**Product**

A six-axis collaborative robot arm with a resistance welding head for battery tabs. It is for battery pack makers who weld tabs by hand and have no room for a fenced robot.

**Arm**
- Payload 5 kg, welding head included.
- Reach 850 mm from the base axis with the tool pointing down.
- Every joint turns ±360°, at 180°/s.
- Repeatability ±0.05 mm.
- Works beside people (ISO 10218-1, ISO/TS 15066). It measures force and torque at the tool in all six directions, and holds arm and load if power fails.
- Arm sealed to IP54.
- Arm, mounting and head together: 28 kg at most, without the supply cable.

**Welding**
- Two spots 8 mm apart; 1.5 kA for 4 ms, once every 3 s. No welding current may reach the arm.
- Pressing force on the pair settable from 25 to 50 N; the weld fires only when the tips are pressed on.
- At least 5 mm of give at the tips.
- Survives a side knock of 150 N at the tips; consumable tips may bend.

**Must fit**
- Work table: M8 threads, five to a row at 50 mm pitch, rows 214 mm apart, plus one midway between the rows at each end. Space for the mounting: 260 × 280 mm.
- Customers' pedestals: four M8 and two 8 mm pins on a 132 mm circle.
- Tools to ISO 9409-1-50-4-M6, with an eight-pin M8 connector.
- Our control box: 48 V, 12 A limit, RS-485. About 200 W in usual work.

**Business**
- 4,000 a year, middle price.
- We machine, weld, assemble and test electronics. Suppliers cover sheet metal, extrusion, casting, forging, plastic and rubber moulding, printing, springs, gears, motors, circuit boards, heat treatment and coating.

# The design

**What the shoulder has to lift**

The brief's 5 kg at 850 mm settles most of the arm, so I start with the shoulder. I choose links of 425 and 392.2 mm and a wrist offset of 99.7 mm. With the tool pointing down, the last axis then stands up to 917 mm out. The worst lift comes with the wrist bent at 45°: the tool face is 958 mm from the shoulder axis and the payload alone asks 5 × 9.81 × 0.958 = 47 Nm. With the arm's own weight I estimate 116 Nm, to be confirmed when the links are weighed.

A planetary gear would be cheaper, but 3 arcminutes of backlash is 0.8 mm at 917 mm, against the ±0.05 mm asked. I take strain wave gears at 101:1. A frameless motor of 1.6 Nm gives 1.6 × 101 × 0.74 = 119.6 Nm at the joint, rated as 119, with 150 Nm allowed at peak. At 180°/s it turns 3,030 rpm with 35 V peak of back-EMF, which leaves room under 48 V.

**Two joint sizes, not one or six**

One joint size throughout would be simplest. But the large gear and motor weigh 2.47 kg and the small set 0.66 kg, so three large ones at the wrist would add 5.4 kg. At 0.85 m that is 45 Nm more on the shoulder, nearly as much as the payload. The small joint gives 14 Nm on average and 28 Nm at peak. The first wrist joint needs about 10 Nm: 5 × 9.81 × 0.141 = 6.9 Nm for the payload, the rest for the wrist itself. The elbow needs 26 Nm for the payload alone, so it takes the large joint.

The upper arm runs 137.8 mm beside the base axis and the forearm 6.6 mm beside it, so the two tubes pass with 50 mm between them. A fork elbow would stop the fold. To reach back across, the second wrist housing has a port 27 mm longer, which costs a third casting.

The large housings (12,000 a year) and small ones (8,000 plus 4,000 long) are die cast in A380, with 1° of draft and with stock left on the seats. Gear bore and stator seat are turned from the same mouth, so they share an axis. The elbow's inside bends through a quarter turn, which a die-casting core can't be drawn out of, so it is gravity cast in A356 round a core.

**When the power fails**

A friction brake on each motor would hold, but needs a strong coil in a tight space. I use a star wheel on the rotor hub and a small pin. A spring lifts the pin into the wheel's path; a solenoid pushes it clear while there is power. The wheel is pinched, so it slips instead of breaking the gear. In a large joint the grip is 2 × 0.10 × 520 N × 0.018 m × 101 = 189 Nm, and a chosen shim sets the slip between 180 and 240 Nm. A small joint holds 2 × 0.10 × 90 × 0.011 × 101 = 20 Nm.

The price is a short drop. With four teeth a joint can fall 90/101 = 0.9° before the pin catches. Shoulder, elbow and first wrist joint together let the stretched tool down by up to 25 mm, and the electrode tips beyond it by up to 35 mm, plus whatever the wheel slips. A hand may lie below, so the tips need a blunt sprung guard that reaches past them by more than this drop and the arm's stopping way together, and whose switch stops the arm if it meets anything higher than the work; the room it takes round the tabs has to be worked out.

**Feeling a touch**

Motor current alone is too coarse. At rated torque the shoulder gear swallows 0.26 × 1.6 × 101 = 42 Nm, which is 44 N at the tool. So the tool flange hangs on a sensor body with four 4 × 6 mm spokes and six strain gauge bridges. Motor current watches the rest of the arm.

**Tubes and seams**

The upper tube is 86 mm across with a 4 mm wall, in 6061. A 5 kg load bends it enough to lower the tool by 0.12 mm; a 60 mm tube would give 0.37 mm. At the weld, where 3 mm of wall remains, 150 Nm gives 10 MPa, against about 105 at which welded 6061 yields; fatigue there has still to be worked out. The tube ends are welded on as plain rings, and faces and teeth are cut afterwards, so weld distortion is machined away.

The six large seams need no access from inside. Two clamp halves with two M5 screws draw V flanges together over face teeth. At 150 Nm each of the fifteen seating teeth in a wide seam carries 150/0.0423/15 = 236 N. The four wrist seams use eight radial M3 screws, at 106 N each under 28 Nm. Rubber bands cover all ten seams; where a seam turns, the band runs on an acetal ring. Gaskets seal the PC-ABS lids, and an O-ring the tool flange. I fit no fan, so nothing has to breathe; how warm boards and motors get in their closed housings at 200 W has to be worked out.

The foot is forged 6061 and carries the 132 mm circle. The table's rows don't match that, so a 10 mm steel plate, 230 × 250 mm, joins them. At 150 Nm a foot screw sees at most 150/0.132 = 1.1 kN.

**Wires that twist**

Slip rings would allow endless turning, which nobody asked for. Power and bus run through the hollow shafts, in bores of 13 and 9 mm, and twist. Each pole is split into thin wires where it must twist: two AWG20 through the base, four AWG24 through the shoulder. A 4 A fuse on the elbow joint's board lets the wrists use two AWG26 a pole. Each joint has its own drive board, with one encoder on the motor and one on the output.

**Sprung electrodes**

If the stiff arm pressed directly, any height error would become force. A spring of 1.6 mm wire and nine coils gives 5.6 N/mm, so 0.5 mm of error costs 3 N. As set, it is compressed 4 mm, and the switch fires 3 mm into the stroke, at 39 N. Three turns of the M14 × 1 adjuster raise that to 56 N; three and a half turns back lower it to 20 N. With the tool pointing down, the slide's weight of roughly 0.3 kg adds 3 N.

Two separately sprung electrodes would follow an uneven tab, but the carriages are 27 mm wide and the spots only 8 mm apart. One slide carries both, so the arm must set them square to the tab. A phenolic block separates the brass holders from the rod and from each other. The leads carry 1,500 × √(0.004/3) = 55 A rms, and 16 mm² may carry about 70 in a conduit. In the pulse each metre of lead drops 1,500 × 0.0175/16 = 1.6 V, so the welding supply must be chosen for their length. They run outside, in a conduit on three swivelling clips.

A 150 N knock at the tips puts up to 270 MPa in the 8 mm hardened rod, which yields above 1,000, and 17 Nm on the carriage, which is rated for 36.

**Putting it together**

Each joint is built and checked alone: stator, gear with rotor, brake, encoders, board, cover. Then the arm goes up from the foot, each wire set being laid while its way is open. Bands, gaskets and lids come last, then the head. For service, lid and cover come off to reach the board, and a large joint comes out by its clamps.

**Against the brief**

- Payload: not shown yet, since 116 of 119 Nm at the shoulder is an estimate. Links, conduit and welding leads have to be weighed; if they bring more than 119, the links must get lighter or the shoulder's motor stronger. The margin is thin: at full stretch a 5 kg load may hang only about 60 mm further out than the tool face.
- Reach: met, 917 mm.
- Speed: met on motor voltage at the large joints, to be tested at the wrists. The box's 12 A carry at most one large joint at full load and speed: 1.6 Nm at 3,030 rpm is 508 W of 576, before the losses of motor and drive. Those have to be added up, and the control program must slow any move that would draw more than 12 A.
- Travel: missed. Each joint by itself turns ±360°, but in the arm the elbow stops at 150°, and in this cell the welding conduit limits every joint. Even bare, some shoulder and elbow angles would drive the arm into its table or base, and the wrist meets the shoulder when the elbow folds beyond about 160°. There are no hard stops, so the control program stops the elbow at 150° from straight and every other joint at ±360°, and refuses any move that would bring elbow, forearm, wrist or head within 10 mm of table or base, or the last wrist joint or the head within 10 mm of shoulder, upper arm or forearm. Both encoders read alike a full turn apart, so a memory chip on each drive board, not in the model yet, keeps the joint's last angle, and after a power cut the drive takes the turn nearest to it. A joint forced more than half a turn round without power would be misread, so the handbook has it turned back first. The hollow shafts have no room for the welding leads, so I ask the buyer: will less travel do while the head is fitted, and 150° at the elbow always?
- Repeatability, IP54, sensor accuracy, usual power and ISO 10218-1: to be tested.
- ISO/TS 15066: missed until the tips have their guard, since 39 N on two 1.5 mm faces is 11 N/mm², against 2 to 3 for a hand. The rest of the arm is to be tested.
- Holding without power: met by calculation, 180 Nm against 116 at the shoulder and 20 against 10 at the wrist. The solenoid must still prove 0.35 N at 3 mm when hot. After a fault at full speed the pin may mark the mouth of its guide. If it sticks there the arm could fall, so after every fault or power cut the drives try the pins before work resumes. With the tips 30 mm clear of the work, one joint at a time lets its pin rise and turns slowly by up to 1° each way. That is 101° at the motor, and a risen pin stops it within 90°; the drive then eases off at once. If a pin doesn't stop it, the drive holds the joint and work stays locked, and the arm must be propped before the power goes off.
- Mass: met by estimate, 24.7 kg; to be weighed.
- Spot spacing: met, 8 mm. Force: met by calculation, 23 to 59 N with the slide's weight. Give: met, 6 mm.
- Welding pulse: open until the supply is chosen. Firing only when pressed on: not shown for both tips, as the switch sees just the slide's stroke; the supply must check contact through the sense leads before each pulse.
- Isolation: met by layout; the rod ends 3 mm above the live ledges, and 2 mm of laminate part it from the holders' screws.
- Side knock: met by calculation for rod and carriage; an electrode that takes it alone may bend. At the second wrist joint it makes 150 × 0.33 = 49 Nm, above the joint's 28 Nm peak, so the joint gives way. Sensor body, small gears and the insulator with its M3 threads are to be tested under it.
- Table, pedestal, tool and control box connections: met; the plate is 230 × 250 mm.
- Cost: not costed; to be added up against a middle price before release.

One more compromise: the large brake's circlip has only 1.4 mm of land. It carries just the 520 N of the washer, about 5 MPa in shear.

**Still open**

The model below has none of this yet:
- Tip guard with its switch: no release without it.
- Memory chip for the joint's last angle on each drive board: no release without it.
- Travel: no release unless the buyer accepts 150° at the elbow, and less than ±360° at the other joints while the head is fitted. How far the conduit lets each joint turn has to be tried, and the control program's limits for the fitted head set by it.

design.py (build123d, millimetres) builds the pieces and their assembly, and ends with product, the parts list, where each made piece names the folder of its shop programs. Its other words: bodies: what moves as one, the first standing still; joins: how the copies of a body hold; joints: a tree, each at 0 in the pose drawn; stops: copies that meet at the end of a range; couples: gears, screws, belts and cables; followers: pushed along until they touch; springs: their two ends; cables: drawn only; order: each copy with the way it comes from, and how far; show: about six seconds of the product at work; stands: false if it is held, hung or bolted down; mounted: what a wall, door or bench holds; yearly: how many are made in a year; spec: the ratings, loads, sizes and flows of such a product; drives: what moves each axis; tools: tool points with their payload; harnesses: wires and cables with their ends, holds and runs, cut to length. Part 1 of 3:

FILE: design.py
"""Six-axis collaborative arm, 5 kg and 850 mm, on its base plate, with a resistance welding head."""
import functools
import math

from build123d import *


# ---- Axes
SHOULDER_HEIGHT, UPPER_ARM, FOREARM = 162.5, 425, 392.2
WRIST_1, WRIST_2, WRIST_3 = 133.3, 99.7, 99.6
UPPER_ARM_OFFSET, FOREARM_OFFSET = 137.8, 6.6
POSE = (-73.5, -90, -97, -83, 90, 61.5)
TRAVEL, SPEED, RATIO = 360, 180, 101

# ---- Fits and casting
LEAD_IN, BOND, SLIP = 0.5, 0.02, 0.02  # on the radius
PRESS, DOWEL_PRESS = 0.03, 0.01  # on the radius: turned seats, reamed holes for m6 pins
STOCK, DRAFT, EDGE_BREAK = 0.5, 1, 0.5
SLOPE = math.tan(math.radians(DRAFT))
CLEARANCE = {2: 2.4, 3: 3.4, 4: 4.5, 5: 5.5, 6: 6.6, 8: 8.5}
PITCH = {2: 0.4, 3: 0.5, 4: 0.7, 5: 0.8, 6: 1, 8: 1.25}
CAP_HEAD = {2: (3.8, 1.5), 3: (5.5, 2.5), 4: (7, 3), 5: (8.5, 4), 6: (10, 5), 8: (13, 6)}  # ISO 4762: head, key

# ---- Clamped seams: toothed V flanges, measured from the seam's plane
NECK, FACE_GAP, PEAK_WIDTH, V_DEPTH, FLANGE_WALL = 7.1, 0.1, 2.9, 3, 6.5
FLANK = math.tan(math.radians(30))
TEETH, TOOTH_APEX, TOOTH_TOP, KEY_TOOTH, KEY_HOLLOW = 16, 2, 1.4, 1.5, 2.7  # the wide tooth only clocks the seam: its flanks stand 0.3 clear
KEY, KEYWAY = (2.6, 4.5), (3, 4.8)  # width and height; wrongly clocked, the flanges stand too far apart for the clamp
CLAMP_WIDTH, CLAMP_GAP, CLAMP_PLAY, CLAMP_SCREW, CLAMP_SEAT, CLAMP_THREAD, CLAMP_SLOT = 13.4, 3, 0.5, 5.1, 7, 13, 10
RING_WALL, RING_STRETCH, WEAR_LIP, WEAR_DEPTH, WEAR_WALL = 1.3, 0.75, 1.2, 1.5, 1.2
WEAR_REBATE = WEAR_DEPTH + 0.7  # leaves room for the gates' vestiges on the wear ring's leg
SEAM_RING = 2 * NECK + 0.6  # a flat ring as moulded: wider than its seam, so that both edges press and seal


class WIDE:  # the five seams from foot to elbow
    r, peak = 57.6, 45.5


class NARROW:  # the seam between elbow and forearm
    r, peak = 49.6, 37.5


# ---- Screwed wrist seams, measured from the port's shoulder
LIP, LIP_BORE, LIP_FLOOR, SEAM_SCREWS, SEAM_SCREW_AT, SEAM_THREAD = 8.3, 33, 1.5, 8, 3.8, 5.8
WRIST_RING, ODD_SCREW = 8.5, 6  # the lip ends 0.3 short of the wear ring, and the rubber ring covers the gap; one screw is out of step, to clock the seam
SUNK_HEAD, SINK = 5.5, 6.3  # ISO 14581 M3 in its ISO 15065 countersink, which leaves 1.35 to the lip's edge
OUTPUT_BORE, OUTPUT_CIRCLE, OUTPUT_SCREWS, OUTPUT_WEB = 16, 22, 8, 3


# ---- Joint modules. Origin where the port's axis crosses the joint's; +z toward the lid, +x out of the port.
class LARGE:
    name, r, port_r, end, shoulder = "Large", 58, WIDE.r, -62.3, 60
    rim, blend = (11, 41, 62), (3, 20)  # the lid's seat at back, middle and port; blend at crotch and flank
    top, tilt, crown, edge, lid_wall, lid_play, bead = 70, 8, 500, 11, 2.3, 1.1, (2, 5.5)
    screw_r, screws, risers, lid_floor, lid_screw = 51.5, (45, 135, 225, 315), (12, 0, 0, 12), 4.4, 12
    # inside
    seam = shoulder + NECK - UPPER_ARM_OFFSET
    gear_r, gear_face, brim, gear_seat, bulkhead, wall_r = 55, -58, (-39, -36.5), -30, 4, 54
    bolt, bolts, bolt_r, bolt_length, bolt_thread = 4, 12, 51, 35, 8.2
    land_r, roller, spline_r, spline, nose = 42.5, 3.5, 32.5, (-53, -41), -69
    shaft_r, shaft_bore, bearing_r, bearing_width, bearings = 12.5, 9.5, 18.5, 7, (-62, -36)
    stator_r, stack, winding, rotor_r, rotor_bore, deck = 42.5, (-22, 3), 4, 26, 21, 6
    brake_r, star_r, pin_angle, snap = 15, 46, 180, (14.3, 1.5)  # DIN 471 30 x 1.5
    scallop_r, star_tooth, pin_d, pin_shank, pin_boss, pin_shelf, spring = 27, 6, 6, 23, 10, 2.5, (5.4, 0.35)
    washer, washer_load = (15.4, 20.6, 0.7), 520  # oiled, at a friction of 0.10, the brake holds 180 Nm on the joint
    lining, lining_r, hub_flat = 0.5, 21, 14  # a bronze lining on each side of the star wheel, driven by two flats
    track_r, track_bore, heads, tube_r, tube_bore = 24.5, 12.5, (205, 245), 8, 6.5
    track_nut, track_shim, hub_screws = 29, 35, (135, 225)
    posts, plate_r, window, pocket_floor = (75, 165, 195, 285), 54.4, (20, -10, 30), 26
    cover_r, grommet_r, bundle_r = 24, 6.5, 1.6
    sockets = {"port power": (36, 15), "shaft power": (36, 292), "port bus": (36, -12), "shaft bus": (36, 272), "motor": (36, 95),
               "motor encoder": (40, 238), "output encoder": (40, 254), "brake": (35, 162), "wrist power": (36, 331)}  # radius and angle on the drive board
    rated, peak, amps = 119, 150, 12  # the gear passes on 74 percent


class SMALL:
    name, r, port_r, end, shoulder = "Small", 38, 37.7, -47.4, 42.5
    rim, blend = (7, 28, 41), (2.5, 12)
    top, tilt, crown, edge, lid_wall, lid_play, bead = 58, 3, 300, 10, 2, 0.8, (1.7, 5)
    screw_r, screws, risers, lid_floor, lid_screw = 31.5, (60, 180, 300), (6, 6, 6), 2, 6
    # inside
    seam = shoulder - WRIST_2
    gear_r, gear_face, brim, gear_seat, bulkhead, wall_r = 35, -45, (-31, -29), -25, 3, 34.4
    bolt, bolts, bolt_r, bolt_length, bolt_thread = 3, 8, 32, 25, 6
    land_r, roller, spline_r, spline, nose, output_face = 26, 2.5, 18, (-42, -33), -54.5, -50.5
    shaft_r, shaft_bore, bearing_r, bearing_width, bearings = 8.5, 6.5, 13, 5, (-48.5, -29)
    stator_r, stack, winding, rotor_r, rotor_bore, deck = 25, (-17, -3), 3.5, 15, 12, 0
    brake_r, star_r, pin_angle, snap = 10, 27, 135, (9.5, 1.2)  # DIN 471 20 x 1.2
    scallop_r, star_tooth, pin_d, pin_shank, spring = 15, 4, 4, 15, (3.6, 0.3)
    washer, washer_load, lining = (10.2, 12.2, 0.35), 90, 0  # oiled, the brake holds 20 Nm on the joint
    track_r, track_bore, heads, tube_r, tube_bore = 14.5, 8, (250, 195), 6, 4.5
    track_nut, track_shim, hub_screws = 19, 22, (160, 250)
    posts, plate_r, window, pocket_floor = (22.5, 157.5, 202.5, 337.5), 34.6, (15, -8, 22), 14
    cover_r, grommet_r, bundle_r = 15, 5, 1.2
    sockets = {"port power": (21, 26), "shaft power": (22, 325), "port bus": (19.5, -9), "shaft bus": (22, 281), "motor": (22.5, 95),
               "motor encoder": (22, 258), "output encoder": (22, 233), "brake": (19.5, 157)}
    rated, peak, amps = 14, 28, 1.35  # the drive holds the average torque to the gear's limit


class LONG(SMALL):  # wrist 2 reaches across to the forearm
    shoulder = WRIST_1 - FOREARM_OFFSET + SMALL.seam


LIP_R = SMALL.port_r - RING_WALL
LID_RIB, LID_FIELD = (180, 2, 44, 1.5), (149, 17, 32, 1.2)  # on a small lid's skirt: angle, width, top, height over the skirt

# ---- The stack under each lid, as heights above the stator seat's deck
STAR_AT, STAR, WASHER, WAVES, TRACK_AT, TRACK, READ_GAP = 4.6, 1.5, 1.6, 4, 10, 2, 0.4
SHIM = 0.5  # DIN 988, chosen from 0.1 to 1 at assembly: one sets the motor encoder's gap, one the large brake's slip torque
MOUNT_AT, MOUNT, TIER, BOARD, COVER = 15, 3, 10, 1.6, 1
POST_WALL, POST_GAP, POST_FACE, POST_FACE_INWARD = 1.7, 1.1, 2.5, 0.7  # wall and spot face round the thread
GASKET, GASKET_SQUEEZE, LID_WASHER = 3, 1, (3.2, 6, 0.5)
MOUNT_TOP = MOUNT_AT + MOUNT
BOARD_AT = MOUNT_TOP + TIER
COVER_AT = BOARD_AT + BOARD + TIER
HEAD_SIZE, HEAD_OUT, HEAD_SCREW = (10, 16, MOUNT_AT - TRACK_AT - TRACK - READ_GAP), 2, (3.5, 5.5)
OUTPUT_TRACK_AT = MOUNT_TOP + HEAD_SIZE[2] + READ_GAP
ROTOR_COLLAR, SHAFT_FLAT, TRACK_NUT, TRACK_NUT_PITCH = 5, 0.4, 2.3, 0.75
HUB_NOSE, HUB_COLLAR, TUBE_STEP, TUBE_MOUTHS, BUSH_WALL = 1.5, (3, 3.6), 0.4, (0.5, 2), 1
PIN_AT, PIN_HEAD, PIN_ROOT, PIN_BEYOND, PIN_WEB, STROKE, BRAKE_SPRING = 4, (8, 3), 0.6, 2, 8, 3, 10
PIN_VENT = 0.2  # a flat along the brake pin lets the air in and out of its blind guide
SOLENOID, SOLENOID_NOSE, NOSE_PITCH, RECESS_R, NOTCH_UP = (10, 18), 6, 0.5, 3.7, 3
MOTOR_NOTCH, ENCODER_NOTCH, LEAD_BLOCK, GROMMET_BORE = 95, 245, (4, 8, 4), 2.4
LEADS_AT, LEAD_GAP = -0.5, (8, 4.5)  # the motor's leads pass under the star wheel, through a gap in the stator seat

# ---- Foot, plate and tubes
PLATE, TABLE_PITCH, TABLE_ROW = (230, 250, 10), 50, 107
FOOT_R, FOOT_RIM, FOOT_LAND, FOOT_BORE, FOOT_ROOF = 74.5, 20, 3, 54, 68
FOOT_CIRCLE, FOOT_PIN, FOOT_PIN_DEPTH, POCKET_R, POCKET_ANGLE = 66, 8, 11, 8.5, 50  # four M8 on 132
FOOT_PIN_SLOT = 10  # the second pin stands in a slot
FOOT_TOP, FOOT_WASHER = SHOULDER_HEIGHT + LARGE.seam, (8.4, 16, 1.6)
INLET_AT, INLET_SEAT, INLET_THREAD, INLET_FACE = 24, 69, 20, 27  # M20 x 1.5
UPPER_R, UPPER_FLARE, UPPER_WALL, FORE_R, FORE_FLARE, FORE_WALL, FLARE_LAND, FLARE_BLEND = 43, 14, 4, 37.5, 11, 3, 3, 8
WELD_STUB, WELD_PILOT = 8, (1, 2)  # drawn tubes with rough-turned ends, orbital TIG welded, then machined as one and anodised
UPPER_LENGTH = UPPER_ARM - 2 * (LARGE.shoulder + NECK)
ELBOW_UP, ELBOW_OUT, ELBOW_WALL, ELBOW_END = UPPER_ARM_OFFSET - FOREARM_OFFSET + LARGE.seam, 66, 4, 4.5
FORE_LENGTH = FOREARM - ELBOW_OUT - SMALL.shoulder + LIP_FLOOR
SPIGOT_BORE, SPIGOT_ROOT = 27, 6

# ---- Tool flange: ISO 9409-1-50-4-M6. Heights from its face.
TOOL_R, TOOL_SPIGOT, TOOL_RECESS, TOOL_CIRCLE, TOOL_PIN = 37.5, (31.5, 6.5), (15.75, 6), 25, (6, 7)
INSERT, INSERT_PITCH, INSERT_SUNK, INSERT_THREAD = (10, 9), 1.25, 0.3, 11.2  # steel inserts carry the four M6 threads
TOOL_TOP = WRIST_3 + SMALL.seam
TOOL_FLOOR, TOOL_BORE, TOOL_SOCKET_AT, TOOL_SOCKET_SEAT, SENSOR_GAP = 17, 35.2, 30, 37, 0.3
SOCKET, SOCKET_PITCH, SOCKET_NUT, SOCKET_CAP, SOCKET_FACE = (8, 5.5), 0.5, (11, 2), (10, 5), 12
SOCKET_FLAT, SOCKET_PLAY, SOCKET_WALL, SOCKET_COLLAR, SOCKET_BACK_FACE, SOCKET_WINDOW = 3.4, 0.1, 1.7, (10.5, 4), 11, 11.5
SENSOR_HUB, SENSOR_RING, SENSOR_CIRCLE, SPOKES, SPOKE_WIDTH = 14, 30, 10, (18, 24), 4
SPOKE_END, SPOKE_ROUND, FLEXURE, FLEXURE_SLOT, GAUGES, FOIL = 26, 2.5, 1, (26, 2.5), (16.5, 22.5), 0.4
SENSOR_PILOT, SENSOR_THREAD, SENSOR_PIN, SEAL_GROOVE, TOOL_TIER = 1, 7.1, (3, 6), (34, 37, 2), 6
TOOL_PLUG_ANGLE, TIE_AT, TIE_HOLES = 140, 7, (3, 6)  # the tool board's bridge for a cable tie

# ---- Welding head. Heights from the tool face; the slide stands toward -y.
ADAPTOR, COLUMN, COLUMN_END, COLUMN_SCREW, FLUTE = (33, 11), 30, -141, 6, (18, 110, 2)
ROD_Y, SENSOR_AT, LUG, LUG_FRONT, TOP_LUG_AT, LUG_SCREW, LUG_THREAD = -33, (24, -34), (22, 10), -50, -88, 6, 7
RAIL, RAIL_PITCH, RAIL_SINK, CARRIAGE, CARRIAGE_CLEAR, CARRIAGE_HOLES, CARRIAGE_THREAD = (12, 8, 52), 25, 4.5, (27, 13, 45.4), 3, (20, 20), 3.5  # MGN12H guide
RAIL_SEAT, RAIL_SEAT_ROUND = 2.5, 2.5
SLIDE, SLIDE_EARS, ROD_SCREWS = (27, 17, 23), (14, 5), (7, 17)  # ears: the gap between them, and their thickness
BRACKET, BRACKET_RISE, BRACKET_SCREW, BRACKET_SCREW_AT, BRACKET_THREAD = (17, 18.5, 9, 1), 2, 4.5, 18, 5.8
SWITCH, SWITCH_CAP, TARGET, TARGET_CLEAR = (8, 20), (11, 7), (6, 30), 0.5  # the target screw ends so far over the switch at full stroke
HEAD_STROKE, WELD_STROKE = 6, 4.5  # the switch fires the weld at 3
ROD_D, ROD_THIN, ROD_END, ROD_TOP, ROD_PILOT = 8, 6, -184, -33, 3
ADJUSTER_THREAD, ADJUSTER_NECK, ADJUSTER_COLLAR = (14, 14), (15, 8), (18, 6)
WELD_SPRING = (12.5, 1.6, 29)
TIE_MOUNT, TIE_BRIDGE, TIE_SLOT, TIE_MOUNT_AT = (19, 1.5), (8, 4.5), (4, 1.5), -112  # behind the column
INSULATOR, INSULATOR_COLLAR = (14, 24, 16), (12, 3)
ROD_THREAD = INSULATOR[2] - 3  # the rod ends inside the insulator, clear of the two live holders under it
# An electrode holder's steps, from the rod's shoulder: outer face from the rod's axis, front, back, underside
CHEEK, HOLDER_BODY, NOSE = (11, -13, 13, -19), (9, -9, 13, -29), (5, -8, 8, -37)
HOLDER_GAP, HOLDER_ROUND, HOLDER_SCREWS = 2, 2.1, ((7.5, -3.5), (7.5, -10.5), (-7.5, -7))
TERMINAL, TERMINAL_FROM, TERMINALS, LUG_RISE = (6, 14), 3, {-1: (23, -7), 1: (17, 7)}, 15  # thickness and width; each side's lead screw
ELECTRODE, ELECTRODE_AT, ELECTRODE_TOP, TIP = (3, 20.8), 4, -24, (1.5, 2)  # the tip is a cone with a flat face
JAW, JAW_SCREW, ELECTRODE_SEAT = (3.5, 16, 7), 4.5, 3.1  # the right holder has the same steps and jaw
STRAP, STRAP_END, CONDUIT = (16, 2), (50, 1.5), 22
SADDLE = ((-4, 38, 28, 4), (5, 31, 25, 9), (11, 22, 20, 9), (14.5, 13, 13, 6))  # a clip's sections over the tube: height, width, length, corner
SADDLE_BAR, KNUCKLE_AT, KNUCKLE, KNUCKLE_MOUTH = (1.5, 20), 12, (5, 2.5, 0.1), 62  # knuckle: radii of ball and neck, and play
CLIP_RING, CLIP_REACH = (4, 13), 22  # wall and width; from the knuckle to the conduit's middle
UPPER_STRAP, UPPER_CLIP_ANGLE = 58, 180
UPPER_CLIPS, FORE_CLIPS = ((142, 20, 10),), ((41, -14, -15), (122, 22, -15))  # place along the tube, and the ring's tilt and swivel
UPPER_STRAP_END, FORE_STRAP_END = 200, 300  # where each strap's end laps over, in degrees from its clip
CELL, CELLS, CELL_PITCH, CELL_POLES, BATTERY_Y = (41, 134, 112), 6, 45, 96, -350
STRIP_PITCH, FOIL_RIVET, FOIL_RIVET_PITCH, STOP_FLOOR = 56, (5, 1), 44, 10

LOW = (Align.CENTER, Align.CENTER, Align.MIN)
HIGH = (Align.CENTER, Align.CENTER, Align.MAX)
ALONG_X, FLIP = Rot(0, 90, 0), Rot(180, 0, 0)


# ======== Sketches and places that several pieces use
def profile(*points, rounds=None):
    """A half section through (radius, height) points; rounds gives a radius for a point."""
    with BuildSketch(Plane.XZ) as section:
        with BuildLine():
            Polyline(*points, close=True)
        make_face()
        for point, radius in (rounds or {}).items():
            fillet(section.vertices().sort_by_distance((*point, 0))[0], radius)
    return section.sketch


def band(inner, outer, low, high):
    return profile((inner, low), (outer, low), (outer, high), (inner, high))


def spaced(count, start=0):
    return [start + 360 * k / count for k in range(count)]


def around(radius, angles, z=0):
    return [Rot(0, 0, angle) * Pos(radius, 0, z) for angle in angles]


def outward(radius, angles, z):
    return [place * ALONG_X for place in around(radius, angles, z)]


def radial(radius, z):
    """The eight screws of a wrist seam, each pointing outward."""
    return outward(radius, [ODD_SCREW, *spaced(SEAM_SCREWS)[1:]], z)


def drill_depth(d, thread, pitch=None):
    return thread + 2 * (pitch or PITCH[d])


def tapped(d, thread, pitch=None):
    """A blind tapped hole down from z = 0, with its core hole and the drill's point."""
    core, deep = (d - (pitch or PITCH[d])) / 2, drill_depth(d, thread, pitch)
    with BuildPart() as hole:
        revolve(profile((0, 0), (d / 2, 0), (d / 2, -thread), (core, -thread), (core, -deep), (0, -deep - core * math.tan(math.radians(20)))))
    return hole.part


def sunk():
    """A countersunk M3 hole through a wrist lip, from the top of the head."""
    r, hole = SINK / 2, CLEARANCE[3] / 2
    with BuildPart() as cut:
        revolve(profile((0, 0.1), (r + 0.1, 0.1), (hole, hole - r), (hole, -4.5), (0, -4.5)))
    return cut.part


def v_flange(seam, at=0, way=1):
    """From the bore over the face and the 30 degree back to the neck's root."""
    bore, p = seam.peak - FLANGE_WALL, seam.peak
    points = [(bore, FACE_GAP), (p, FACE_GAP), (p, PEAK_WIDTH), (p - V_DEPTH, PEAK_WIDTH + V_DEPTH * FLANK), (p - V_DEPTH, NECK)]
    return [(r, at - way * back) for r, back in points]


def lip(at):
    """A wrist seam's lip, from the floor of its bore over the mouth to the shoulder at that height."""
    return [(LIP_BORE, at - LIP_FLOOR), (LIP_BORE, at + LIP - LEAD_IN), (LIP_BORE + LEAD_IN, at + LIP), (LIP_R, at + LIP), (LIP_R, at)]


def key_collar(seam, way=1):
    """The turned steps from which key and teeth are milled."""
    return [(seam.peak - V_DEPTH, way * KEY[1]), (seam.peak - V_DEPTH, way * TOOTH_TOP), (seam.peak, way * TOOTH_TOP)]


@functools.cache
def teeth(seam, hollows=False):
    """Face teeth that stand up through a seam's plane, or the hollows that take them. The first is wider, and has a square key."""
    top, base, bore = TOOTH_APEX if hollows else TOOTH_TOP, -FACE_GAP, seam.peak - FLANGE_WALL
    with BuildPart() as crown:
        for angle in spaced(TEETH):
            key = (KEY_HOLLOW if hollows else KEY_TOOTH) / 2 * (angle == 0)
            wide, slim = (key + (TOOTH_APEX - z) / FLANK for z in (base, top))
            with BuildSketch(Plane.YZ.rotated((0, 0, angle)).offset(bore - 2)):
                Polygon((-wide, base), (wide, base), *([(slim, top), (-slim, top)] if slim else [(0, top)]), align=None)
            extrude(amount=FLANGE_WALL + 3)
        with Locations((seam.peak - FLANGE_WALL / 2, 0, 0)):
            Box(FLANGE_WALL + 2, *(KEYWAY if hollows else KEY), align=LOW)
        if not hollows:
            revolve(profile((bore, base), (seam.peak, base), *reversed(key_collar(seam)), (bore, KEY[1])), mode=Mode.INTERSECT)
    return crown.part


# ======== Housings
def gear_bolts(j, z):
    return around(j.bolt_r, spaced(j.bolts, 180 / j.bolts), z)


def brake_place(j, z):
    return Rot(0, 0, j.pin_angle) * Pos(j.star_r + PIN_BEYOND, 0, z)


def pin_hole(j):
    return j.pin_shank - PIN_AT + BRAKE_SPRING


def post_places(j, z, shift=0):
    return around(j.star_r + POST_GAP + POST_WALL + j.bolt / 2 + shift, j.posts, z)


def blend_point(j, turn, t):
    """A point of the blend from the port (t = 0) into the barrel (t = 1): tight at the crotch, wide on the flanks."""
    s, c, barrel = math.sin(turn), math.cos(turn), j.r - 0.15
    width = j.blend[0] + (j.blend[1] - j.blend[0]) * math.sin(math.pi / 2 * s * s)
    end_x, end_r = barrel, j.port_r + width
    if abs(s) > 1e-6:
        a = math.asin(j.port_r * abs(s) / barrel)
        room = 0.8 * (math.pi / 2 - a)
        a += room * math.tanh(width / barrel / math.hypot(math.sin(a), math.cos(a) / s) / room)
        end_x, end_r = barrel * math.cos(a), barrel * math.sin(a) / abs(s)
    corner = end_x + end_r * s * s / end_x * (end_r - j.port_r)
    room = j.shoulder - 0.3 - corner
    start = corner + room * math.tanh(width / room)
    r = j.port_r + t * t * (end_r - j.port_r)
    return (1 - t) ** 2 * start + 2 * t * (1 - t) * corner + t * t * end_x, r * s, r * c


def port_collar(j, count=32):
    """The side port, lofted from its round shoulder through the blend into the barrel."""
    def loop(point):
        points = [Vector(point(math.radians(angle))) for angle in spaced(count)]
        return Wire([Edge.make_spline(points, periodic=True, parameters=list(range(count + 1)))])

    mouth = loop(lambda turn: (j.shoulder + STOCK, j.port_r * math.sin(turn), j.port_r * math.cos(turn)))
    blend = [loop(lambda turn: blend_point(j, turn, k / 4)) for k in range(5)]
    root = loop(lambda turn: (-10, 10 * math.sin(turn), 10 * math.cos(turn)))
    sides = [Shell.make_loft(loops, ruled=len(loops) == 2).face() for loops in ([mouth, blend[0]], blend, [blend[-1], root])]
    return Solid(Shell([Face(mouth), Face(root), *sides])).fix()


@functools.cache
def below_rim(j, lift=0):
    """All that lies under the arched seat of the lid."""
    arc = Edge.make_three_point_arc((-j.r, j.rim[0]), (0, j.rim[1]), (j.r, j.rim[2]))
    with BuildPart() as below:
        with BuildSketch(Plane.XZ):
            with Locations(arc.arc_center):
                Circle(arc.radius + lift)
        extrude(amount=3 * j.r, both=True)
    return below.part


def port_stub(j):
    """Bore, outside and end of the port's neck or lip as cast."""
    if j is LARGE:
        return WIDE.peak - FLANGE_WALL, WIDE.peak + STOCK, j.shoulder + NECK + STOCK
    return LIP_BORE - 1, j.port_r - RING_WALL + STOCK, j.shoulder + LIP + STOCK


@functools.cache
def housing_skin(j):
    _, stub_r, stub_end = port_stub(j)
    with BuildPart() as skin:
        with Locations((0, 0, j.end - STOCK)):
            Cylinder(j.r, 3 * j.r, align=LOW, rotation=(0, 0, 180))
        add(port_collar(j))
        add(below_rim(j), mode=Mode.INTERSECT)
        with BuildSketch(Plane.YZ.offset(j.shoulder + STOCK)):
            Circle(stub_r)
        extrude(amount=stub_end - j.shoulder - STOCK, taper=DRAFT)
    return skin.part


@functools.cache
def posts(j):
    """Four pillars for the mounting plate, as cast."""
    floor = j.gear_seat + j.bulkhead - 1
    height, top = j.deck + MOUNT_AT + STOCK - floor, j.bolt / 2 + POST_WALL
    with BuildPart() as pillars:
        with Locations(*post_places(j, floor)):
            Cone(top + height * SLOPE, top, height, align=LOW)
    return pillars.part


@functools.cache
def gear_room(j):
    """The cored gear bore and stator seat."""
    gear, stator, stop = j.gear_r - 0.3, j.stator_r - 0.3, j.stator_r - 1.8
    mouth, seat, top = j.end - STOCK, j.gear_seat - STOCK, j.stack[1] - STOCK
    corner = (gear - (seat - mouth) * SLOPE, seat)
    with BuildPart() as room:
        revolve(profile((0, mouth), (gear, mouth), corner, (stator, seat), (stator - (top - seat) * SLOPE, top),
                        (stop, top), (stop - 0.15, j.deck), (0, j.deck), rounds={corner: 1}))
    return room.part


@functools.cache
def board_room(j):
    """The room under the lid, with the ribbed trough round the stator seat."""
    floor, top, seat = j.gear_seat + j.bulkhead, j.rim[2] + 5, j.stator_r + 2.5
    inner, outer = (seat + (j.deck - floor) * SLOPE, floor), (j.wall_r, floor)
    with BuildPart() as room:
        revolve(profile((0, j.deck), (seat, j.deck), inner, outer, (j.wall_r + (top - floor) * SLOPE, top), (0, top), rounds={inner: 1, outer: 1}))
        with BuildSketch(*gear_bolts(j, floor - 1)):  # bosses of the gear screws
            Rectangle(14, j.bolt + 3.4)
        extrude(amount=j.bolt_thread + 2, taper=2 * DRAFT, mode=Mode.SUBTRACT)
        with BuildSketch(*gear_bolts(j, floor - 1)):  # ribs
            Rectangle(15, 3.4)
        extrude(amount=j.deck - floor, taper=DRAFT, mode=Mode.SUBTRACT)
        with BuildSketch(*post_places(j, floor - 1, 3)):  # webs from the pillars to the wall
            Rectangle(7, j.bolt + 3)
        extrude(amount=j.deck + MOUNT_AT - floor, taper=DRAFT, mode=Mode.SUBTRACT)
        with BuildSketch(*post_places(j, floor - 1, -4)):  # and to the stator seat
            Rectangle(7, j.bolt + 3)
        extrude(amount=j.deck - floor, taper=DRAFT, mode=Mode.SUBTRACT)
        with BuildSketch(brake_place(j, floor - 1) * Pos(2, 0)):  # guide of the brake pin
            Rectangle(14, PIN_WEB)
        extrude(amount=j.deck - floor + 1, taper=DRAFT, mode=Mode.SUBTRACT)
        if j is LARGE:  # with a boss, cored and reamed later
            with Locations(brake_place(j, j.deck)):
                Cone(j.pin_boss / 2 + (j.deck - floor + 1) * SLOPE, j.pin_boss / 2, j.deck - floor + 1, align=HIGH, mode=Mode.SUBTRACT)
                Cone(j.pin_d / 2 - 0.75, j.pin_d / 2 - 0.25, pin_hole(j) - 1, align=HIGH)
            with BuildSketch(brake_place(j, floor - 1)):  # a raised floor beside it keeps the die's blades short
                Rectangle(14, 24)
            extrude(amount=j.pin_shelf + 1, mode=Mode.SUBTRACT)
        add(posts(j), mode=Mode.SUBTRACT)
        with BuildSketch(*around(j.stator_r, [MOTOR_NOTCH], j.deck)):
            Rectangle(8, LEAD_GAP[0])
        extrude(amount=-LEAD_GAP[1], taper=3 * DRAFT)
    return room.part


@functools.cache
def port_room(j):
    """The cored port, down to the barrel's wall, and the wires' window through that wall."""
    bore, stub_r, stub_end = port_stub(j)
    width, low, high = j.window
    with BuildPart() as room:
        with BuildSketch(Plane.XY):
            lean = (stub_end - j.pocket_floor) * SLOPE
            Polygon((j.pocket_floor, 0), (stub_end, 0), (stub_end, bore), (j.pocket_floor, bore - lean), align=None)
            if j is LARGE:
                mouth, skin = j.shoulder + STOCK, j.port_r - 3
                Polygon((j.pocket_floor, stub_r + lean), (mouth, stub_r), (mouth, skin), (j.pocket_floor, skin - lean), align=None)
        revolve(axis=Axis.X)
        Cylinder(j.r, 4 * j.r, rotation=(0, 0, 180), mode=Mode.SUBTRACT)
        with BuildSketch(Plane.YZ.offset(j.r + 1)):
            with Locations((0, (low + high) / 2)):
                SlotOverall(high - low, width, rotation=90)
        extrude(amount=j.wall_r - j.r - 3, taper=3 * DRAFT)
    return room.part


def housing_bore(j):
    """Rebate of the wear ring, gear bore H7, its shoulder and the stator seat H7, from the mouth inward."""
    rebate = j.gear_r + WEAR_WALL + 0.45
    return [(rebate, j.end), (rebate, j.end + WEAR_REBATE), (j.gear_r + LEAD_IN, j.end + WEAR_REBATE), (j.gear_r, j.end + WEAR_REBATE + LEAD_IN),
            (j.gear_r, j.gear_seat), (j.stator_r + LEAD_IN, j.gear_seat), (j.stator_r, j.gear_seat + LEAD_IN), (j.stator_r, j.stack[1])]


def port_seam():
    """A large port's seam; its wide hollow lies toward the lid."""
    return Location(Plane((LARGE.shoulder + NECK, 0, 0), x_dir=(0, 0, 1), z_dir=(1, 0, 0)))


def make_housing(j):
    outside, far = j.port_r + 1, j.shoulder + 10
    port = v_flange(WIDE, j.shoulder + NECK) if j is LARGE else lip(j.shoulder)
    with BuildPart() as housing:
        add(housing_skin(j))
        add(board_room(j), mode=Mode.SUBTRACT)
        add(posts(j))
        add(gear_room(j), mode=Mode.SUBTRACT)
        add(port_room(j), mode=Mode.SUBTRACT)
        revolve(profile((0, j.end - 1), (j.r + 1, j.end - 1), (j.r + 1, j.end), *housing_bore(j), (0, j.stack[1])), mode=Mode.SUBTRACT)
        revolve(ALONG_X * profile((0, port[0][1]), *port, (outside, j.shoulder), (outside, far), (0, far)), Axis.X, mode=Mode.SUBTRACT)
        if j is LARGE:
            add(port_seam() * FLIP * teeth(WIDE, hollows=True), mode=Mode.SUBTRACT)
        else:
            with Locations(*[ALONG_X * place for place in radial(LIP_R, j.shoulder + SEAM_SCREW_AT)]):
                add(sunk(), mode=Mode.SUBTRACT)
        with Locations(*[place * FLIP for place in gear_bolts(j, j.gear_seat)]):
            add(tapped(j.bolt, j.bolt_thread), mode=Mode.SUBTRACT)
        with Locations(*post_places(j, j.deck + MOUNT_AT, -POST_FACE_INWARD)):  # faced, since they set the encoders' gap
            Cylinder(j.bolt / 2 + POST_FACE, 2 * STOCK, align=LOW, mode=Mode.SUBTRACT)
        with Locations(*post_places(j, j.deck + MOUNT_AT)):
            add(tapped(j.bolt, j.bolt_thread), mode=Mode.SUBTRACT)
        with Locations(brake_place(j, j.deck)):
            Hole(j.pin_d / 2, pin_hole(j))
    return housing.part


# ======== Lids and seals
@functools.cache
def dome(j, inset=0):
    """The lid's drafted side, round edge and crown, which slopes down away from the port."""
    with BuildPart() as body:
        with BuildSketch(Plane.XZ) as section:
            Polygon((0, -10), (j.r + 0.8 - inset, -10), (j.r - 1 - inset, 90), (0, 90), align=None)
            with Locations((0, j.top - j.crown)):
                Circle(j.crown - inset, mode=Mode.INTERSECT)
            fillet(section.vertices().sort_by(Axis.X)[-2], j.edge - inset)
            with Locations((0, j.top - inset - 0.02)):
                Rectangle(j.r, 1, align=(Align.CENTER, Align.MIN), mode=Mode.SUBTRACT)
        revolve()
    slope = math.tan(math.radians(j.tilt))
    return body.part.solid().transform_geometry(Matrix([[1, 0, 0, 0], [0, 1, 0, 0], [slope, 0, 1, 0]]))


def lid_bosses(j):
    """Where the lid bears on the cover plate or its standoffs."""
    return [Rot(0, 0, angle) * Pos(j.screw_r, 0, j.deck + COVER_AT + COVER + riser) for angle, riser in zip(j.screws, j.risers)]


def lid_relief(j, angle, width, top, proud):
    """A raised face that follows the skirt, with sloping flanks."""
    r, depth, flare = j.r + 0.6 + proud, 6, 3
    with BuildPart() as relief:
        for at, more in ((r - depth, flare), (r, 0)):
            with BuildSketch(Plane.YZ.rotated((0, 0, angle)).offset(at)):
                Polygon((-width / 2 - more - top * SLOPE, 0), (width / 2 + more + top * SLOPE, 0), (width / 2 + more, top + more), (-width / 2 - more, top + more), align=None)
        loft()
        Cone(r, r - j.top * SLOPE, j.top, align=LOW, mode=Mode.INTERSECT)
    return relief.part


@functools.cache
def lid_outside(j):
    with BuildPart() as body:
        Cone(j.r + j.bead[0] + 0.5, j.r + j.bead[0] + 0.5 - 80 * SLOPE, 80, align=LOW)
        add(below_rim(j, j.bead[1]), mode=Mode.INTERSECT)
        fillet(body.faces().sort_by(Axis.Z)[-1].edges(), 3)
        add(dome(j))
        if j is SMALL:  # a rib under the back screw, and a raised field beside it
            add([lid_relief(j, *sizes) for sizes in (LID_RIB, LID_FIELD)])
        with Locations(*[place * Pos(0, 0, j.lid_floor) for place in lid_bosses(j)]):
            Cone(RECESS_R - 0.3, RECESS_R + 0.4, 20, align=LOW, mode=Mode.SUBTRACT)
            Cone(CLEARANCE[3] / 2, CLEARANCE[3] / 2 + 0.1, j.lid_floor, align=HIGH, mode=Mode.SUBTRACT)
        for place in around(j.screw_r, j.screws, j.top - j.edge + NOTCH_UP):  # each recess opens outward through the round edge
            with BuildSketch(place * Pos(RECESS_R + 1, 0, place.position.X * math.tan(math.radians(j.tilt)))):
                Rectangle(2 * RECESS_R + 2, 2 * RECESS_R - 1)
            extrude(amount=j.edge, taper=-2 * DRAFT, mode=Mode.SUBTRACT)
    return body.part


@functools.cache
def lid_inside(j):
    with BuildPart() as rebate:
        Cone(j.r + j.lid_play, j.r + j.lid_play - 0.9, 80, align=LOW)
        add(below_rim(j, GASKET - GASKET_SQUEEZE), mode=Mode.INTERSECT)
    with BuildPart() as room:
        add(dome(j, j.lid_wall))
        with Locations(*lid_bosses(j)):
            Cone(RECESS_R + 1.4, RECESS_R + 2.2, 25, align=LOW, mode=Mode.SUBTRACT)
        add(rebate.part)
    return room.part


def make_lid(j):
    with BuildPart() as lid:
        add(lid_outside(j))
        add(below_rim(j), mode=Mode.SUBTRACT)
        add(lid_inside(j), mode=Mode.SUBTRACT)
    return lid.part


def make_gasket(j):
    with BuildPart() as gasket:
        revolve(band(j.r - 0.1 - GASKET, j.r - 0.1, 0, 80))
        add(below_rim(j, GASKET), mode=Mode.INTERSECT)
        add(below_rim(j), mode=Mode.SUBTRACT)
    return gasket.part


def make_flat_ring(r, width):
    with BuildPart() as ring:  # its bore is drawn as moulded, smaller than the seat over which it is stretched
        revolve(band(r - RING_WALL - RING_STRETCH, r, -width / 2, width / 2))
    return ring.part


def make_wear_ring(j):
    bore = j.gear_r + 0.1
    with BuildPart() as ring:
        revolve(profile((bore, -WEAR_LIP), (j.r - 0.2, -WEAR_LIP), (j.r - 0.2, 0), (bore + WEAR_WALL, 0), (bore + WEAR_WALL, WEAR_DEPTH), (bore, WEAR_DEPTH)))
    return ring.part


def clamp_section(seam):
    bore, root = seam.peak - V_DEPTH + CLAMP_PLAY, seam.peak + CLAMP_PLAY
    half = [(root, PEAK_WIDTH - CLAMP_PLAY * FLANK), (bore, PEAK_WIDTH + (V_DEPTH - CLAMP_PLAY) * FLANK), (bore, CLAMP_WIDTH / 2), (seam.r - RING_WALL, CLAMP_WIDTH / 2)]
    return half + [(r, -z) for r, z in reversed(half)]


def clamp_screw(seam):
    return Pos(seam.peak + CLAMP_SCREW, CLAMP_SEAT, 0) * Rot(-90, 0, 0)


def make_clamp_half(seam):
    with BuildPart() as clamp:
        revolve(profile(*clamp_section(seam)))
        split(bisect_by=Plane.ZX.offset(CLAMP_GAP / 2))
        with BuildSketch(clamp_screw(seam) * Pos(CLAMP_PLAY + 5, 0)):
            SlotCenterToCenter(10, CLAMP_SLOT)
        extrude(amount=40, mode=Mode.SUBTRACT)
        with Locations(clamp_screw(seam)):
            Hole(CLEARANCE[5] / 2, CLAMP_SEAT)
        with Locations(Pos(-seam.peak - CLAMP_SCREW, CLAMP_GAP / 2, 0) * Rot(90, 0, 0)):
            add(tapped(5, CLAMP_THREAD), mode=Mode.SUBTRACT)
    return clamp.part


# ======== Strain wave gear units, bought
def raceway(j, r):
    middle = (j.gear_face + j.brim[0]) / 2 + 1
    return [(r, middle - j.roller), (r - j.roller, middle), (r, middle + j.roller)]


def make_roller_bearing(j):
    """The output bearing's outer ring with its crossed rollers."""
    bore, seal, r = j.land_r + 0.03, j.land_r + 2.5, j.gear_r - SLIP
    with BuildPart() as ring:
        revolve(profile((seal, j.gear_face), (seal, j.gear_face + 3), (bore, j.gear_face + 3), *raceway(j, bore), (bore, j.brim[0]), (r, j.brim[0]), (r, j.gear_face)))
        with Locations(*gear_bolts(j, 0)):
            Hole(CLEARANCE[j.bolt] / 2)
    return ring.part


def make_output_seal(j):
    with BuildPart() as seal:
        revolve(band(j.land_r - 0.3, j.land_r + 2.5, j.gear_face, j.gear_face + 3))
    return seal.part


def output_screws(z):
    return around(OUTPUT_CIRCLE, spaced(OUTPUT_SCREWS, 180 / OUTPUT_SCREWS), z)


def make_output_ring(j):
    """Inner ring and circular spline in one; the large one ends in the toothed V flange."""
    # The gear's maker supplies this ring to the arm maker's drawing; it is listed with the catalogue unit
    front, hub, wall = j.bearings[0], j.tube_r + 2, j.spline[0] - 1
    if j is LARGE:
        face = [(hub, front - 2.5), (j.bearing_r + 3, front - 2.5), (WIDE.peak - FLANGE_WALL, front + 3), *v_flange(WIDE, j.seam, -1)]
    else:
        face = [(hub, j.output_face), (j.land_r - LEAD_IN, j.output_face), (j.land_r, j.output_face + LEAD_IN)]
    with BuildPart() as ring:
        revolve(profile((j.tube_r, j.nose), (hub, j.nose), *face, *raceway(j, j.land_r), (j.land_r, j.spline[1]), (j.spline_r, j.spline[1]), (j.spline_r, wall),
                        (j.bearing_r, wall), (j.bearing_r, front), (j.bearing_r - 1.5, front), (j.bearing_r - 1.5, front - 0.5), (j.tube_r, front - 0.5)))
        if j is LARGE:
            add(Pos(0, 0, j.seam) * FLIP * teeth(WIDE))
        else:
            with Locations(*output_screws(j.output_face)):
                Hole(1.5, 6.5)
    return ring.part


def make_flexspline(j):
    bore, r, (low, high) = j.spline_r - 1, j.gear_r - SLIP, j.brim
    with BuildPart() as hat:
        revolve(profile((bore, j.spline[0]), (j.spline_r - 0.05, j.spline[0]), (j.spline_r - 0.05, j.spline[1]), (bore + 0.5, j.spline[1]), (bore + 0.5, low),
                        (r, low), (r, high), (j.land_r + 2, high), (j.land_r + 2, low + 0.5), (bore, low + 0.5)))
        with Locations(*gear_bolts(j, 0)):
            Hole(CLEARANCE[j.bolt] / 2)
    return hat.part


def rotor_screws(j, r):
    return outward(r, spaced(2), j.stack[0] - ROTOR_COLLAR / 2)


def make_wave_generator(j):
    """The hollow input shaft with its cam and thin ball bearing, and two flats for the rotor hub's set screws."""
    collar, cam, low, high = j.shaft_r + 1.3, j.spline_r - 1.05, j.spline[0] + 1, j.spline[1] - 3
    front, back = j.bearings[0] + j.bearing_width, j.bearings[1]
    with BuildPart() as shaft:
        revolve(profile((j.shaft_bore, j.bearings[0]), (j.shaft_r, j.bearings[0]), (j.shaft_r, front), (collar, front), (collar, low), (cam, low), (cam, high),
                        (collar, high), (collar, back), (j.shaft_r, back), (j.shaft_r, j.stack[1] - LEAD_IN), (j.shaft_r - LEAD_IN, j.stack[1]), (j.shaft_bore, j.stack[1])))
        with Locations(*rotor_screws(j, j.shaft_r - SHAFT_FLAT)):
            Box(ROTOR_COLLAR - 1, j.shaft_r, 1, align=LOW, mode=Mode.SUBTRACT)
    return shaft.part


def make_gear_end_plate(j):
    top, r, hub = j.bearings[1] + j.bearing_width, j.gear_r - SLIP, j.bearing_r + 3
    with BuildPart() as plate:
        revolve(profile((j.bearing_r, j.brim[1]), (r, j.brim[1]), (r, j.gear_seat - LEAD_IN), (r - LEAD_IN, j.gear_seat), (hub, j.gear_seat), (hub, top + 1.5),
                        (j.bearing_r - 1.5, top + 1.5), (j.bearing_r - 1.5, top), (j.bearing_r, top)))
        with Locations(*gear_bolts(j, 0)):
            Hole(CLEARANCE[j.bolt] / 2)
    return plate.part


def make_shaft_bearing(j, outer):
    """One ring of a 6805 or 6803 ball bearing."""
    split_r = j.shaft_r + 0.32 * (j.bearing_r - j.shaft_r)
    with BuildPart() as ring:
        revolve(band(*((split_r + 0.03, j.bearing_r) if outer else (j.shaft_r, split_r)), 0, j.bearing_width))
    return ring.part


def output_flange_section():
    """Outside, then inside, each from the gear's side to the face."""
    r, pilot, face, back = LIP_BORE - SLIP, SMALL.land_r + SLIP, SMALL.seam - LIP_FLOOR, SMALL.seam + LIP
    return ([(r, back), (r, face + LEAD_IN), (r - LEAD_IN, face)],
            [(pilot + 0.3, back), (pilot, back - 0.3), (pilot, SMALL.output_face), (OUTPUT_BORE, SMALL.output_face), (OUTPUT_BORE, face)])


def make_output_flange():
    outside, inside = output_flange_section()
    with BuildPart() as flange:
        revolve(profile(*outside, *reversed(inside)))
        with Locations(*output_screws(SMALL.output_face - OUTPUT_WEB)):
            Cylinder(3, 10, align=HIGH, mode=Mode.SUBTRACT)
            Hole(CLEARANCE[3] / 2)
        with Locations(*radial(LIP_BORE, SMALL.seam + SEAM_SCREW_AT)):
            add(tapped(3, SEAM_THREAD), mode=Mode.SUBTRACT)
    return flange.part


# ======== Motor, brake and encoders
def lead_block(j):
    """Where the three phase leads leave the winding."""
    return around(j.stator_r - 4, [MOTOR_NOTCH], j.deck + LEADS_AT)[0]


def make_stator(j):
    (low, high), r, bore, coil = j.stack, j.stator_r - BOND, j.rotor_r + 0.5, j.stator_r - 2.5
    with BuildPart() as stator:
        revolve(band(bore, r, low, high))
        chamfer(stator.edges().filter_by(GeomType.CIRCLE).group_by(SortBy.RADIUS)[-1], LEAD_IN)
        corners = [(bore + 1, low - j.winding), (coil, low - j.winding), (coil, j.deck), (bore + 1, j.deck)]
        revolve(profile(*corners, rounds=dict.fromkeys(corners, 2)))
        with Locations(lead_block(j)):
            Box(*LEAD_BLOCK, align=(Align.MAX, Align.CENTER, Align.CENTER))
    return stator.part


def make_rotor(j):
    with BuildPart() as rotor:
        revolve(band(j.rotor_bore, j.rotor_r, *j.stack))
        chamfer(rotor.edges().filter_by(GeomType.CIRCLE).group_by(SortBy.RADIUS)[0], LEAD_IN)
    return rotor.part


def brake_stack(j):
    """Heights above the deck: the hub's shoulder, the wave washer and the circlip."""
    washer = STAR_AT - j.lining - WASHER
    return washer - (SHIM if j.lining else 0), washer, STAR_AT + STAR + j.lining


def rotor_hub_section(j):
    """Outside, then inside, each from the lid's end to the gear's."""
    ledge, low, seat, wheel, track = j.deck + TRACK_AT - SHIM, j.stack[0] - ROTOR_COLLAR, j.rotor_bore - BOND, j.brake_r - 0.1, j.track_bore - SLIP
    top, shoulder, bore = j.deck + TRACK_AT + TRACK + TRACK_NUT, j.deck + brake_stack(j)[0], j.shaft_r + BOND
    return ([(track - 0.3, top), (track, top - 0.3), (track, ledge), (wheel - 0.3, ledge), (wheel, ledge - 0.3), (wheel, shoulder),
             (seat - 0.3, shoulder), (seat, shoulder - 0.3), (seat, j.stack[0]), (j.rotor_bore + 1.5, j.stack[0]), (j.rotor_bore + 1.5, low)],
            [(j.shaft_bore, top), (j.shaft_bore, j.stack[1]), (bore, j.stack[1]), (bore, low + LEAD_IN), (bore + LEAD_IN, low)])


def make_rotor_hub(j):
    """Slides onto the gear's shaft by hand, with retaining compound. Its end has a fine thread for the encoder ring's nut."""
    outside, inside = rotor_hub_section(j)
    (_, washer, groove), collar = (j.deck + z for z in brake_stack(j)), outside[-1][0]
    with BuildPart() as hub:
        revolve(profile(*outside, *reversed(inside)))
        revolve(band(j.snap[0], j.brake_r, groove - 0.1, groove + j.snap[1]), mode=Mode.SUBTRACT)
        if j.lining:
            with Locations(*around(j.hub_flat, spaced(2, 90), washer)):
                Box(2, j.brake_r, TRACK_AT, align=(Align.MIN, Align.CENTER, Align.MIN), mode=Mode.SUBTRACT)
        with Locations(*rotor_screws(j, collar)):
            Hole(1.5, collar)  # M3
    return hub.part


def make_brake_lining(j):
    """Turns with the hub, so that the star wheel slips on bronze, and neither wave washer nor circlip wears."""
    with BuildSketch() as bore:
        Circle(j.brake_r)
        Rectangle(2 * j.lining_r, 2 * j.hub_flat + 0.1, mode=Mode.INTERSECT)
        fillet([v for v in bore.vertices() if abs(v.Y) > 0.01], 1)
    with BuildPart() as lining:
        Cylinder(j.lining_r, j.lining, align=LOW)
        extrude(bore.sketch, j.lining, mode=Mode.SUBTRACT)
    return lining.part


def make_wave_washer(j):
    (inner, outer, sheet), steps = j.washer, 12
    rise = WASHER + 0.2 - sheet  # its crests stand into what they press on
    with BuildPart() as wave:
        for k in range(steps + 1):
            with BuildSketch(Plane.XZ.rotated((0, 0, 360 / WAVES * k / steps))):
                with Locations((inner, rise * math.sin(math.pi * k / steps) ** 2)):
                    Rectangle(outer - inner, sheet, align=Align.MIN)
        loft()
    with BuildPart() as washer:
        with PolarLocations(0, WAVES):
            add(wave.part)
    return washer.part


def make_snap_ring(j):
    with BuildPart() as ring:
        revolve(band(j.snap[0], j.brake_r + 2.5, 0, j.snap[1]), revolution_arc=335)
    return ring.part


def make_star_wheel(j):
    """Four slender arms, each with a tooth for the pin's head: a light wheel strikes the pin less hard."""
    pin, body = j.star_r + PIN_BEYOND, j.star_r - 3
    with BuildPart() as wheel:
        with BuildSketch() as outline:
            Circle(body)
            with PolarLocations(pin, 4):
                Circle(j.scallop_r, mode=Mode.SUBTRACT)
            with PolarLocations(body - 1, 4, start_angle=45):
                RectangleRounded(8, j.star_tooth, 1.5)
            fillet([v for v in outline.vertices() if abs(math.hypot(v.X, v.Y) - body) < 0.01], 0.8)
            Circle(j.brake_r, mode=Mode.SUBTRACT)
        extrude(amount=STAR)
    return wheel.part


def brake_pin_section(j):
    r, (head, high) = j.pin_d / 2 - SLIP, PIN_HEAD
    return [(r - 0.2, -j.pin_shank), (r, 0.2 - j.pin_shank), (r, 0), (head / 2, 0), (head / 2, high - 0.2), (head / 2 - 0.2, high)]

def make_brake_pin(j):
    outside = brake_pin_section(j)
    with BuildPart() as pin:
        revolve(profile((0, -j.pin_shank), *outside, (0, PIN_HEAD[1]), rounds={outside[2]: PIN_ROOT}))
        with Locations((outside[1][0] - PIN_VENT, 0, -PIN_ROOT)):
            Box(1, j.pin_d, j.pin_shank, align=(Align.MIN, Align.CENTER, Align.MAX), mode=Mode.SUBTRACT)
    return pin.part


def make_spring(outside, wire, length):
    with BuildPart() as spring:
        revolve(band(outside / 2 - wire, outside / 2, 0, length))
    return spring.part


def make_solenoid():
    r, height = SOLENOID[0] / 2, SOLENOID[1]
    with BuildPart() as solenoid:
        revolve(profile((1.53, -MOUNT), (SOLENOID_NOSE / 2, -MOUNT), (SOLENOID_NOSE / 2, 0), (r, 0), (r, height), (0, height),
                        (0, height - 2), (2.53, height - 2), (2.53, 6 - STROKE), (1.53, 6 - STROKE)))
    return solenoid.part


def make_plunger():
    tip, top = PIN_AT + PIN_HEAD[1] - MOUNT_TOP, SOLENOID[1] - 2
    with BuildPart() as plunger:  # it only pushes on the pin's flat head, so the two needn't be in line
        revolve(profile((0, tip), (1.5, tip), (1.5, 6), (2.5, 6), (2.5, top), (0, top), rounds={(1.5, tip): 0.5}))
    return plunger.part


def make_encoder_ring(j):
    with BuildPart() as ring:
        revolve(band(j.track_bore, j.track_r, 0, TRACK))
        chamfer(ring.edges().filter_by(GeomType.CIRCLE).group_by(SortBy.RADIUS)[0], 0.4)
    return ring.part


def head_screws(z=0):
    return [Pos(HEAD_SCREW[0], side * HEAD_SCREW[1], z) for side in (-1, 1)]


def make_read_head():
    with BuildPart() as head:
        with Locations((HEAD_OUT, 0, 0)):
            Box(*HEAD_SIZE, align=LOW)
        with Locations(*head_screws()):
            Hole(CLEARANCE[2] / 2)
    return head.part


def wire_tube_section(j):
    """The outside, from the encoder's end to the collar. The seat at the collar slides into the output ring with retaining compound."""
    top, seat, run, fit = j.deck + OUTPUT_TRACK_AT + TRACK + HUB_COLLAR[1], j.tube_r - TUBE_STEP - SLIP / 2, j.tube_r - 0.03, j.tube_r - BOND
    step = j.deck + OUTPUT_TRACK_AT - HUB_NOSE - READ_GAP
    return [(seat - 0.3, top), (seat, top - 0.5), (seat, step), (run, step), (run, j.bearings[0] + 1), (fit, j.bearings[0]), (fit, j.nose),
            (j.tube_r + 1.5, j.nose), (j.tube_r + 1.5, j.nose - 1)]


def make_wire_tube(j):
    outside = wire_tube_section(j)
    mouths = [(j.tube_bore, outside[end][1]) for end in (0, -1)]  # rounded for the wires
    with BuildPart() as tube:
        revolve(profile(mouths[0], *outside, mouths[1], rounds=dict(zip(mouths, TUBE_MOUTHS))))
    return tube.part


def encoder_hub_section(j):
    """Outside, then inside, each from the bottom up."""
    seat, bore, collar, top = j.track_bore - BOND, j.tube_r - TUBE_STEP, j.track_bore + HUB_COLLAR[0], TRACK + HUB_COLLAR[1]
    return [(seat - 0.3, -HUB_NOSE), (seat, 0.3 - HUB_NOSE), (seat, TRACK), (collar, TRACK), (collar, top)], [(bore, -HUB_NOSE), (bore, top)]


def encoder_screws(j, r):
    return outward(r, j.hub_screws, TRACK + HUB_COLLAR[1] / 2)


def make_encoder_hub(j):
    """Slides down the wire tube onto a feeler gauge on the read head, and is held there by two set screws."""
    outside, inside = encoder_hub_section(j)
    with BuildPart() as hub:
        revolve(profile(*outside, *reversed(inside)))
        with Locations(*encoder_screws(j, outside[-1][0])):
            Hole(1, j.track_bore)  # M2
    return hub.part


def make_bush(j):
    with BuildPart() as bush:
        revolve(band(j.tube_r, j.tube_r + BUSH_WALL + PRESS, -MOUNT, 0))
        revolve(band(j.tube_r, j.tube_r + 2.5, 0, 1))
    return bush.part


# ======== Plates and boards under the lids
def notched_disc(j):
    """The outline of mounting plate and drive board, with ways for the wires."""
    with BuildSketch() as disc:
        Circle(j.plate_r)
        with Locations(*around(j.star_r + 11, (0, MOTOR_NOTCH, ENCODER_NOTCH))):
            RectangleRounded(20, j.window[0] - 2, 2, mode=Mode.SUBTRACT)
    return disc.sketch


def port_wires(j):
    """The radius at which the wires from the port rise past the star wheel."""
    return j.plate_r - j.bundle_r - 1.2


def make_port_grommet(j):
    with BuildPart() as grommet:  # slit with a knife to take the wires; the slit is left out
        for z, height, barb in ((-1, 1, 0.5), (0, MOUNT, 0), (MOUNT, 1, 0.5)):
            with BuildSketch(Plane.XY.offset(z)):
                with Locations((j.star_r + 11, 0)):
                    RectangleRounded(20, j.window[0] - 2 + 2 * barb, 2)
                Circle(j.plate_r, mode=Mode.INTERSECT)
            extrude(amount=height)
        with Locations((port_wires(j), 0)):
            Hole(j.bundle_r)
    return grommet.part


def mounting_plate_threads(j):
    return {2: [head * screw for head in around(j.track_r, j.heads) for screw in head_screws()], 3: around(j.screw_r, j.screws), SOLENOID_NOSE: [brake_place(j, 0)]}


def make_mounting_plate(j):
    with BuildPart() as plate:
        extrude(notched_disc(j), MOUNT)
        Hole(j.tube_r + BUSH_WALL)
        with Locations(*post_places(j, 0)):
            Hole(CLEARANCE[j.bolt] / 2)
        for d, places in mounting_plate_threads(j).items():
            with Locations(*places):
                Hole(d / 2)
    return plate.part


def make_drive_board(j):
    with BuildPart() as board:
        with BuildSketch():
            add(notched_disc(j))
            with Locations(brake_place(j, 0) * Pos(5, 0)):
                SlotCenterToCenter(10, SOLENOID[0] + 1.5, mode=Mode.SUBTRACT)
            Circle(j.tube_bore + 0.5, mode=Mode.SUBTRACT)
            with Locations(*around(j.screw_r, j.screws)):
                Circle(1.6, mode=Mode.SUBTRACT)
        extrude(amount=BOARD)
    return board.part


def make_cover_plate(j):
    with BuildPart() as plate:
        with BuildSketch() as outline:
            Circle(j.cover_r)
            with Locations(*around(j.screw_r / 2, j.screws)):
                SlotCenterToCenter(j.screw_r, 6.6)
            fillet([v for v in outline.vertices() if abs(math.hypot(v.X, v.Y) - j.cover_r) < 0.01 and abs(v.Y) > 0.01], 3)
            Circle(j.grommet_r, mode=Mode.SUBTRACT)
            with Locations(*around(j.screw_r, j.screws)):
                Circle(CLEARANCE[3] / 2, mode=Mode.SUBTRACT)
            for row, r in enumerate(range(j.cover_r - 4, int(j.grommet_r) + 4, -4)):  # slots let the middle give with the wires
                for start in spaced(3, 60 * row + 15):
                    SlotArc(Edge.make_circle(r, start_angle=start, end_angle=start + 90), 1.6, mode=Mode.SUBTRACT)
        extrude(amount=COVER)
    return plate.part


def make_grommet(j):
    with BuildPart() as grommet:
        revolve(band(GROMMET_BORE / 2, j.grommet_r + 1.2, -1.5, COVER + 1.5))
        revolve(band(j.grommet_r, j.grommet_r + 2, 0, COVER), mode=Mode.SUBTRACT)
    return grommet.part


# ======== Foot, tubes and elbow
def table_holes():
    return [(k * TABLE_PITCH, side * TABLE_ROW) for side in (-1, 1) for k in range(-2, 3)] + [(side * 2 * TABLE_PITCH, 0) for side in (-1, 1)]


def foot_bolts(z):
    return around(FOOT_CIRCLE, spaced(4, 45), z)


def foot_pins(z):
    return around(FOOT_CIRCLE, spaced(2), z)


def make_base_plate():
    with BuildPart() as plate:
        with BuildSketch():
            RectangleRounded(*PLATE[:2], 4)
        extrude(amount=PLATE[2])
        chamfer(plate.edges().group_by(Axis.Z)[-1], EDGE_BREAK)
        with Locations(*[(x, y, PLATE[2]) for x, y in table_holes()]):
            CounterSinkHole(CLEARANCE[8] / 2, 5.5, counter_sink_angle=90)
        with Locations(*foot_bolts(0)):
            Hole(4)  # M8
        with Locations(*foot_pins(0)):
            Hole(FOOT_PIN / 2 - DOWEL_PRESS)
    return plate.part


def foot_section():
    """Outside, then inside, each from the seam down."""
    flange, shoulder = v_flange(WIDE, FOOT_TOP), FOOT_TOP - NECK
    return ([*flange[1:], (WIDE.r, shoulder), (WIDE.r, shoulder - FOOT_LAND), (FOOT_R, FOOT_RIM), (FOOT_R, 1), (FOOT_R - 1, 0)],
            [flange[0], (flange[0][0], shoulder - 6), (FOOT_BORE, FOOT_ROOF), (FOOT_BORE, 1), (FOOT_BORE + 1, 0)])


def inlet():
    return Pos(0, INLET_SEAT, INLET_AT) * Rot(-90, 0, 0)


def foot_pin_slot():
    with BuildSketch(foot_pins(0)[1]) as slot:
        SlotOverall(FOOT_PIN_SLOT, FOOT_PIN + 2 * SLIP)
    return slot.sketch


def make_foot():
    outside, inside = foot_section()
    apex, spread = -POCKET_R / math.sin(math.radians(POCKET_ANGLE)), 30 * math.tan(math.radians(POCKET_ANGLE))
    with BuildPart() as foot:
        revolve(profile(*outside, *reversed(inside)))
        add(Pos(0, 0, FOOT_TOP) * FLIP * teeth(WIDE, hollows=True), mode=Mode.SUBTRACT)
        with BuildSketch(*foot_bolts(FOOT_RIM)) as pocket:
            Polygon((apex, 0), (apex + 30, -spread), (apex + 30, spread), align=None)
            fillet(pocket.vertices().sort_by(Axis.X)[0], POCKET_R)
        extrude(amount=FOOT_TOP, mode=Mode.SUBTRACT)
        with Locations(*foot_bolts(0)):
            Hole(CLEARANCE[8] / 2)
        with Locations(foot_pins(0)[0]):
            Hole(FOOT_PIN / 2 + SLIP, FOOT_PIN_DEPTH)
        extrude(foot_pin_slot(), FOOT_PIN_DEPTH, mode=Mode.SUBTRACT)
        with Locations(inlet()):
            Cylinder(INLET_FACE / 2, 10, align=LOW, mode=Mode.SUBTRACT)
            Hole(INLET_THREAD / 2, 20)
    return foot.part


def weld_pilot(r, wall, at):
    """A tube end's side of the butt weld: from the outside over the pilot, which backs the weld, to the bore."""
    pilot, tip = r - wall + WELD_PILOT[0] - SLIP, at + WELD_PILOT[1] - 0.1
    return [(r, at), (pilot, at), (pilot, tip - 0.3), (pilot - 0.15, tip), (r - wall, tip)]


def weld_at(flare):
    return NECK + FLARE_LAND + flare + WELD_STUB


SPIGOT_LENGTH = LIP_FLOOR + WRIST_RING + 0.1
SPIGOT_WELD_AT = SPIGOT_LENGTH + SPIGOT_ROOT + WELD_STUB
UPPER_END, FORE_END = (WIDE, UPPER_R, UPPER_WALL, UPPER_FLARE), (NARROW, FORE_R, FORE_WALL, FORE_FLARE)
UPPER_SPAN = (UPPER_R, UPPER_WALL, weld_at(UPPER_FLARE), UPPER_LENGTH - weld_at(UPPER_FLARE))
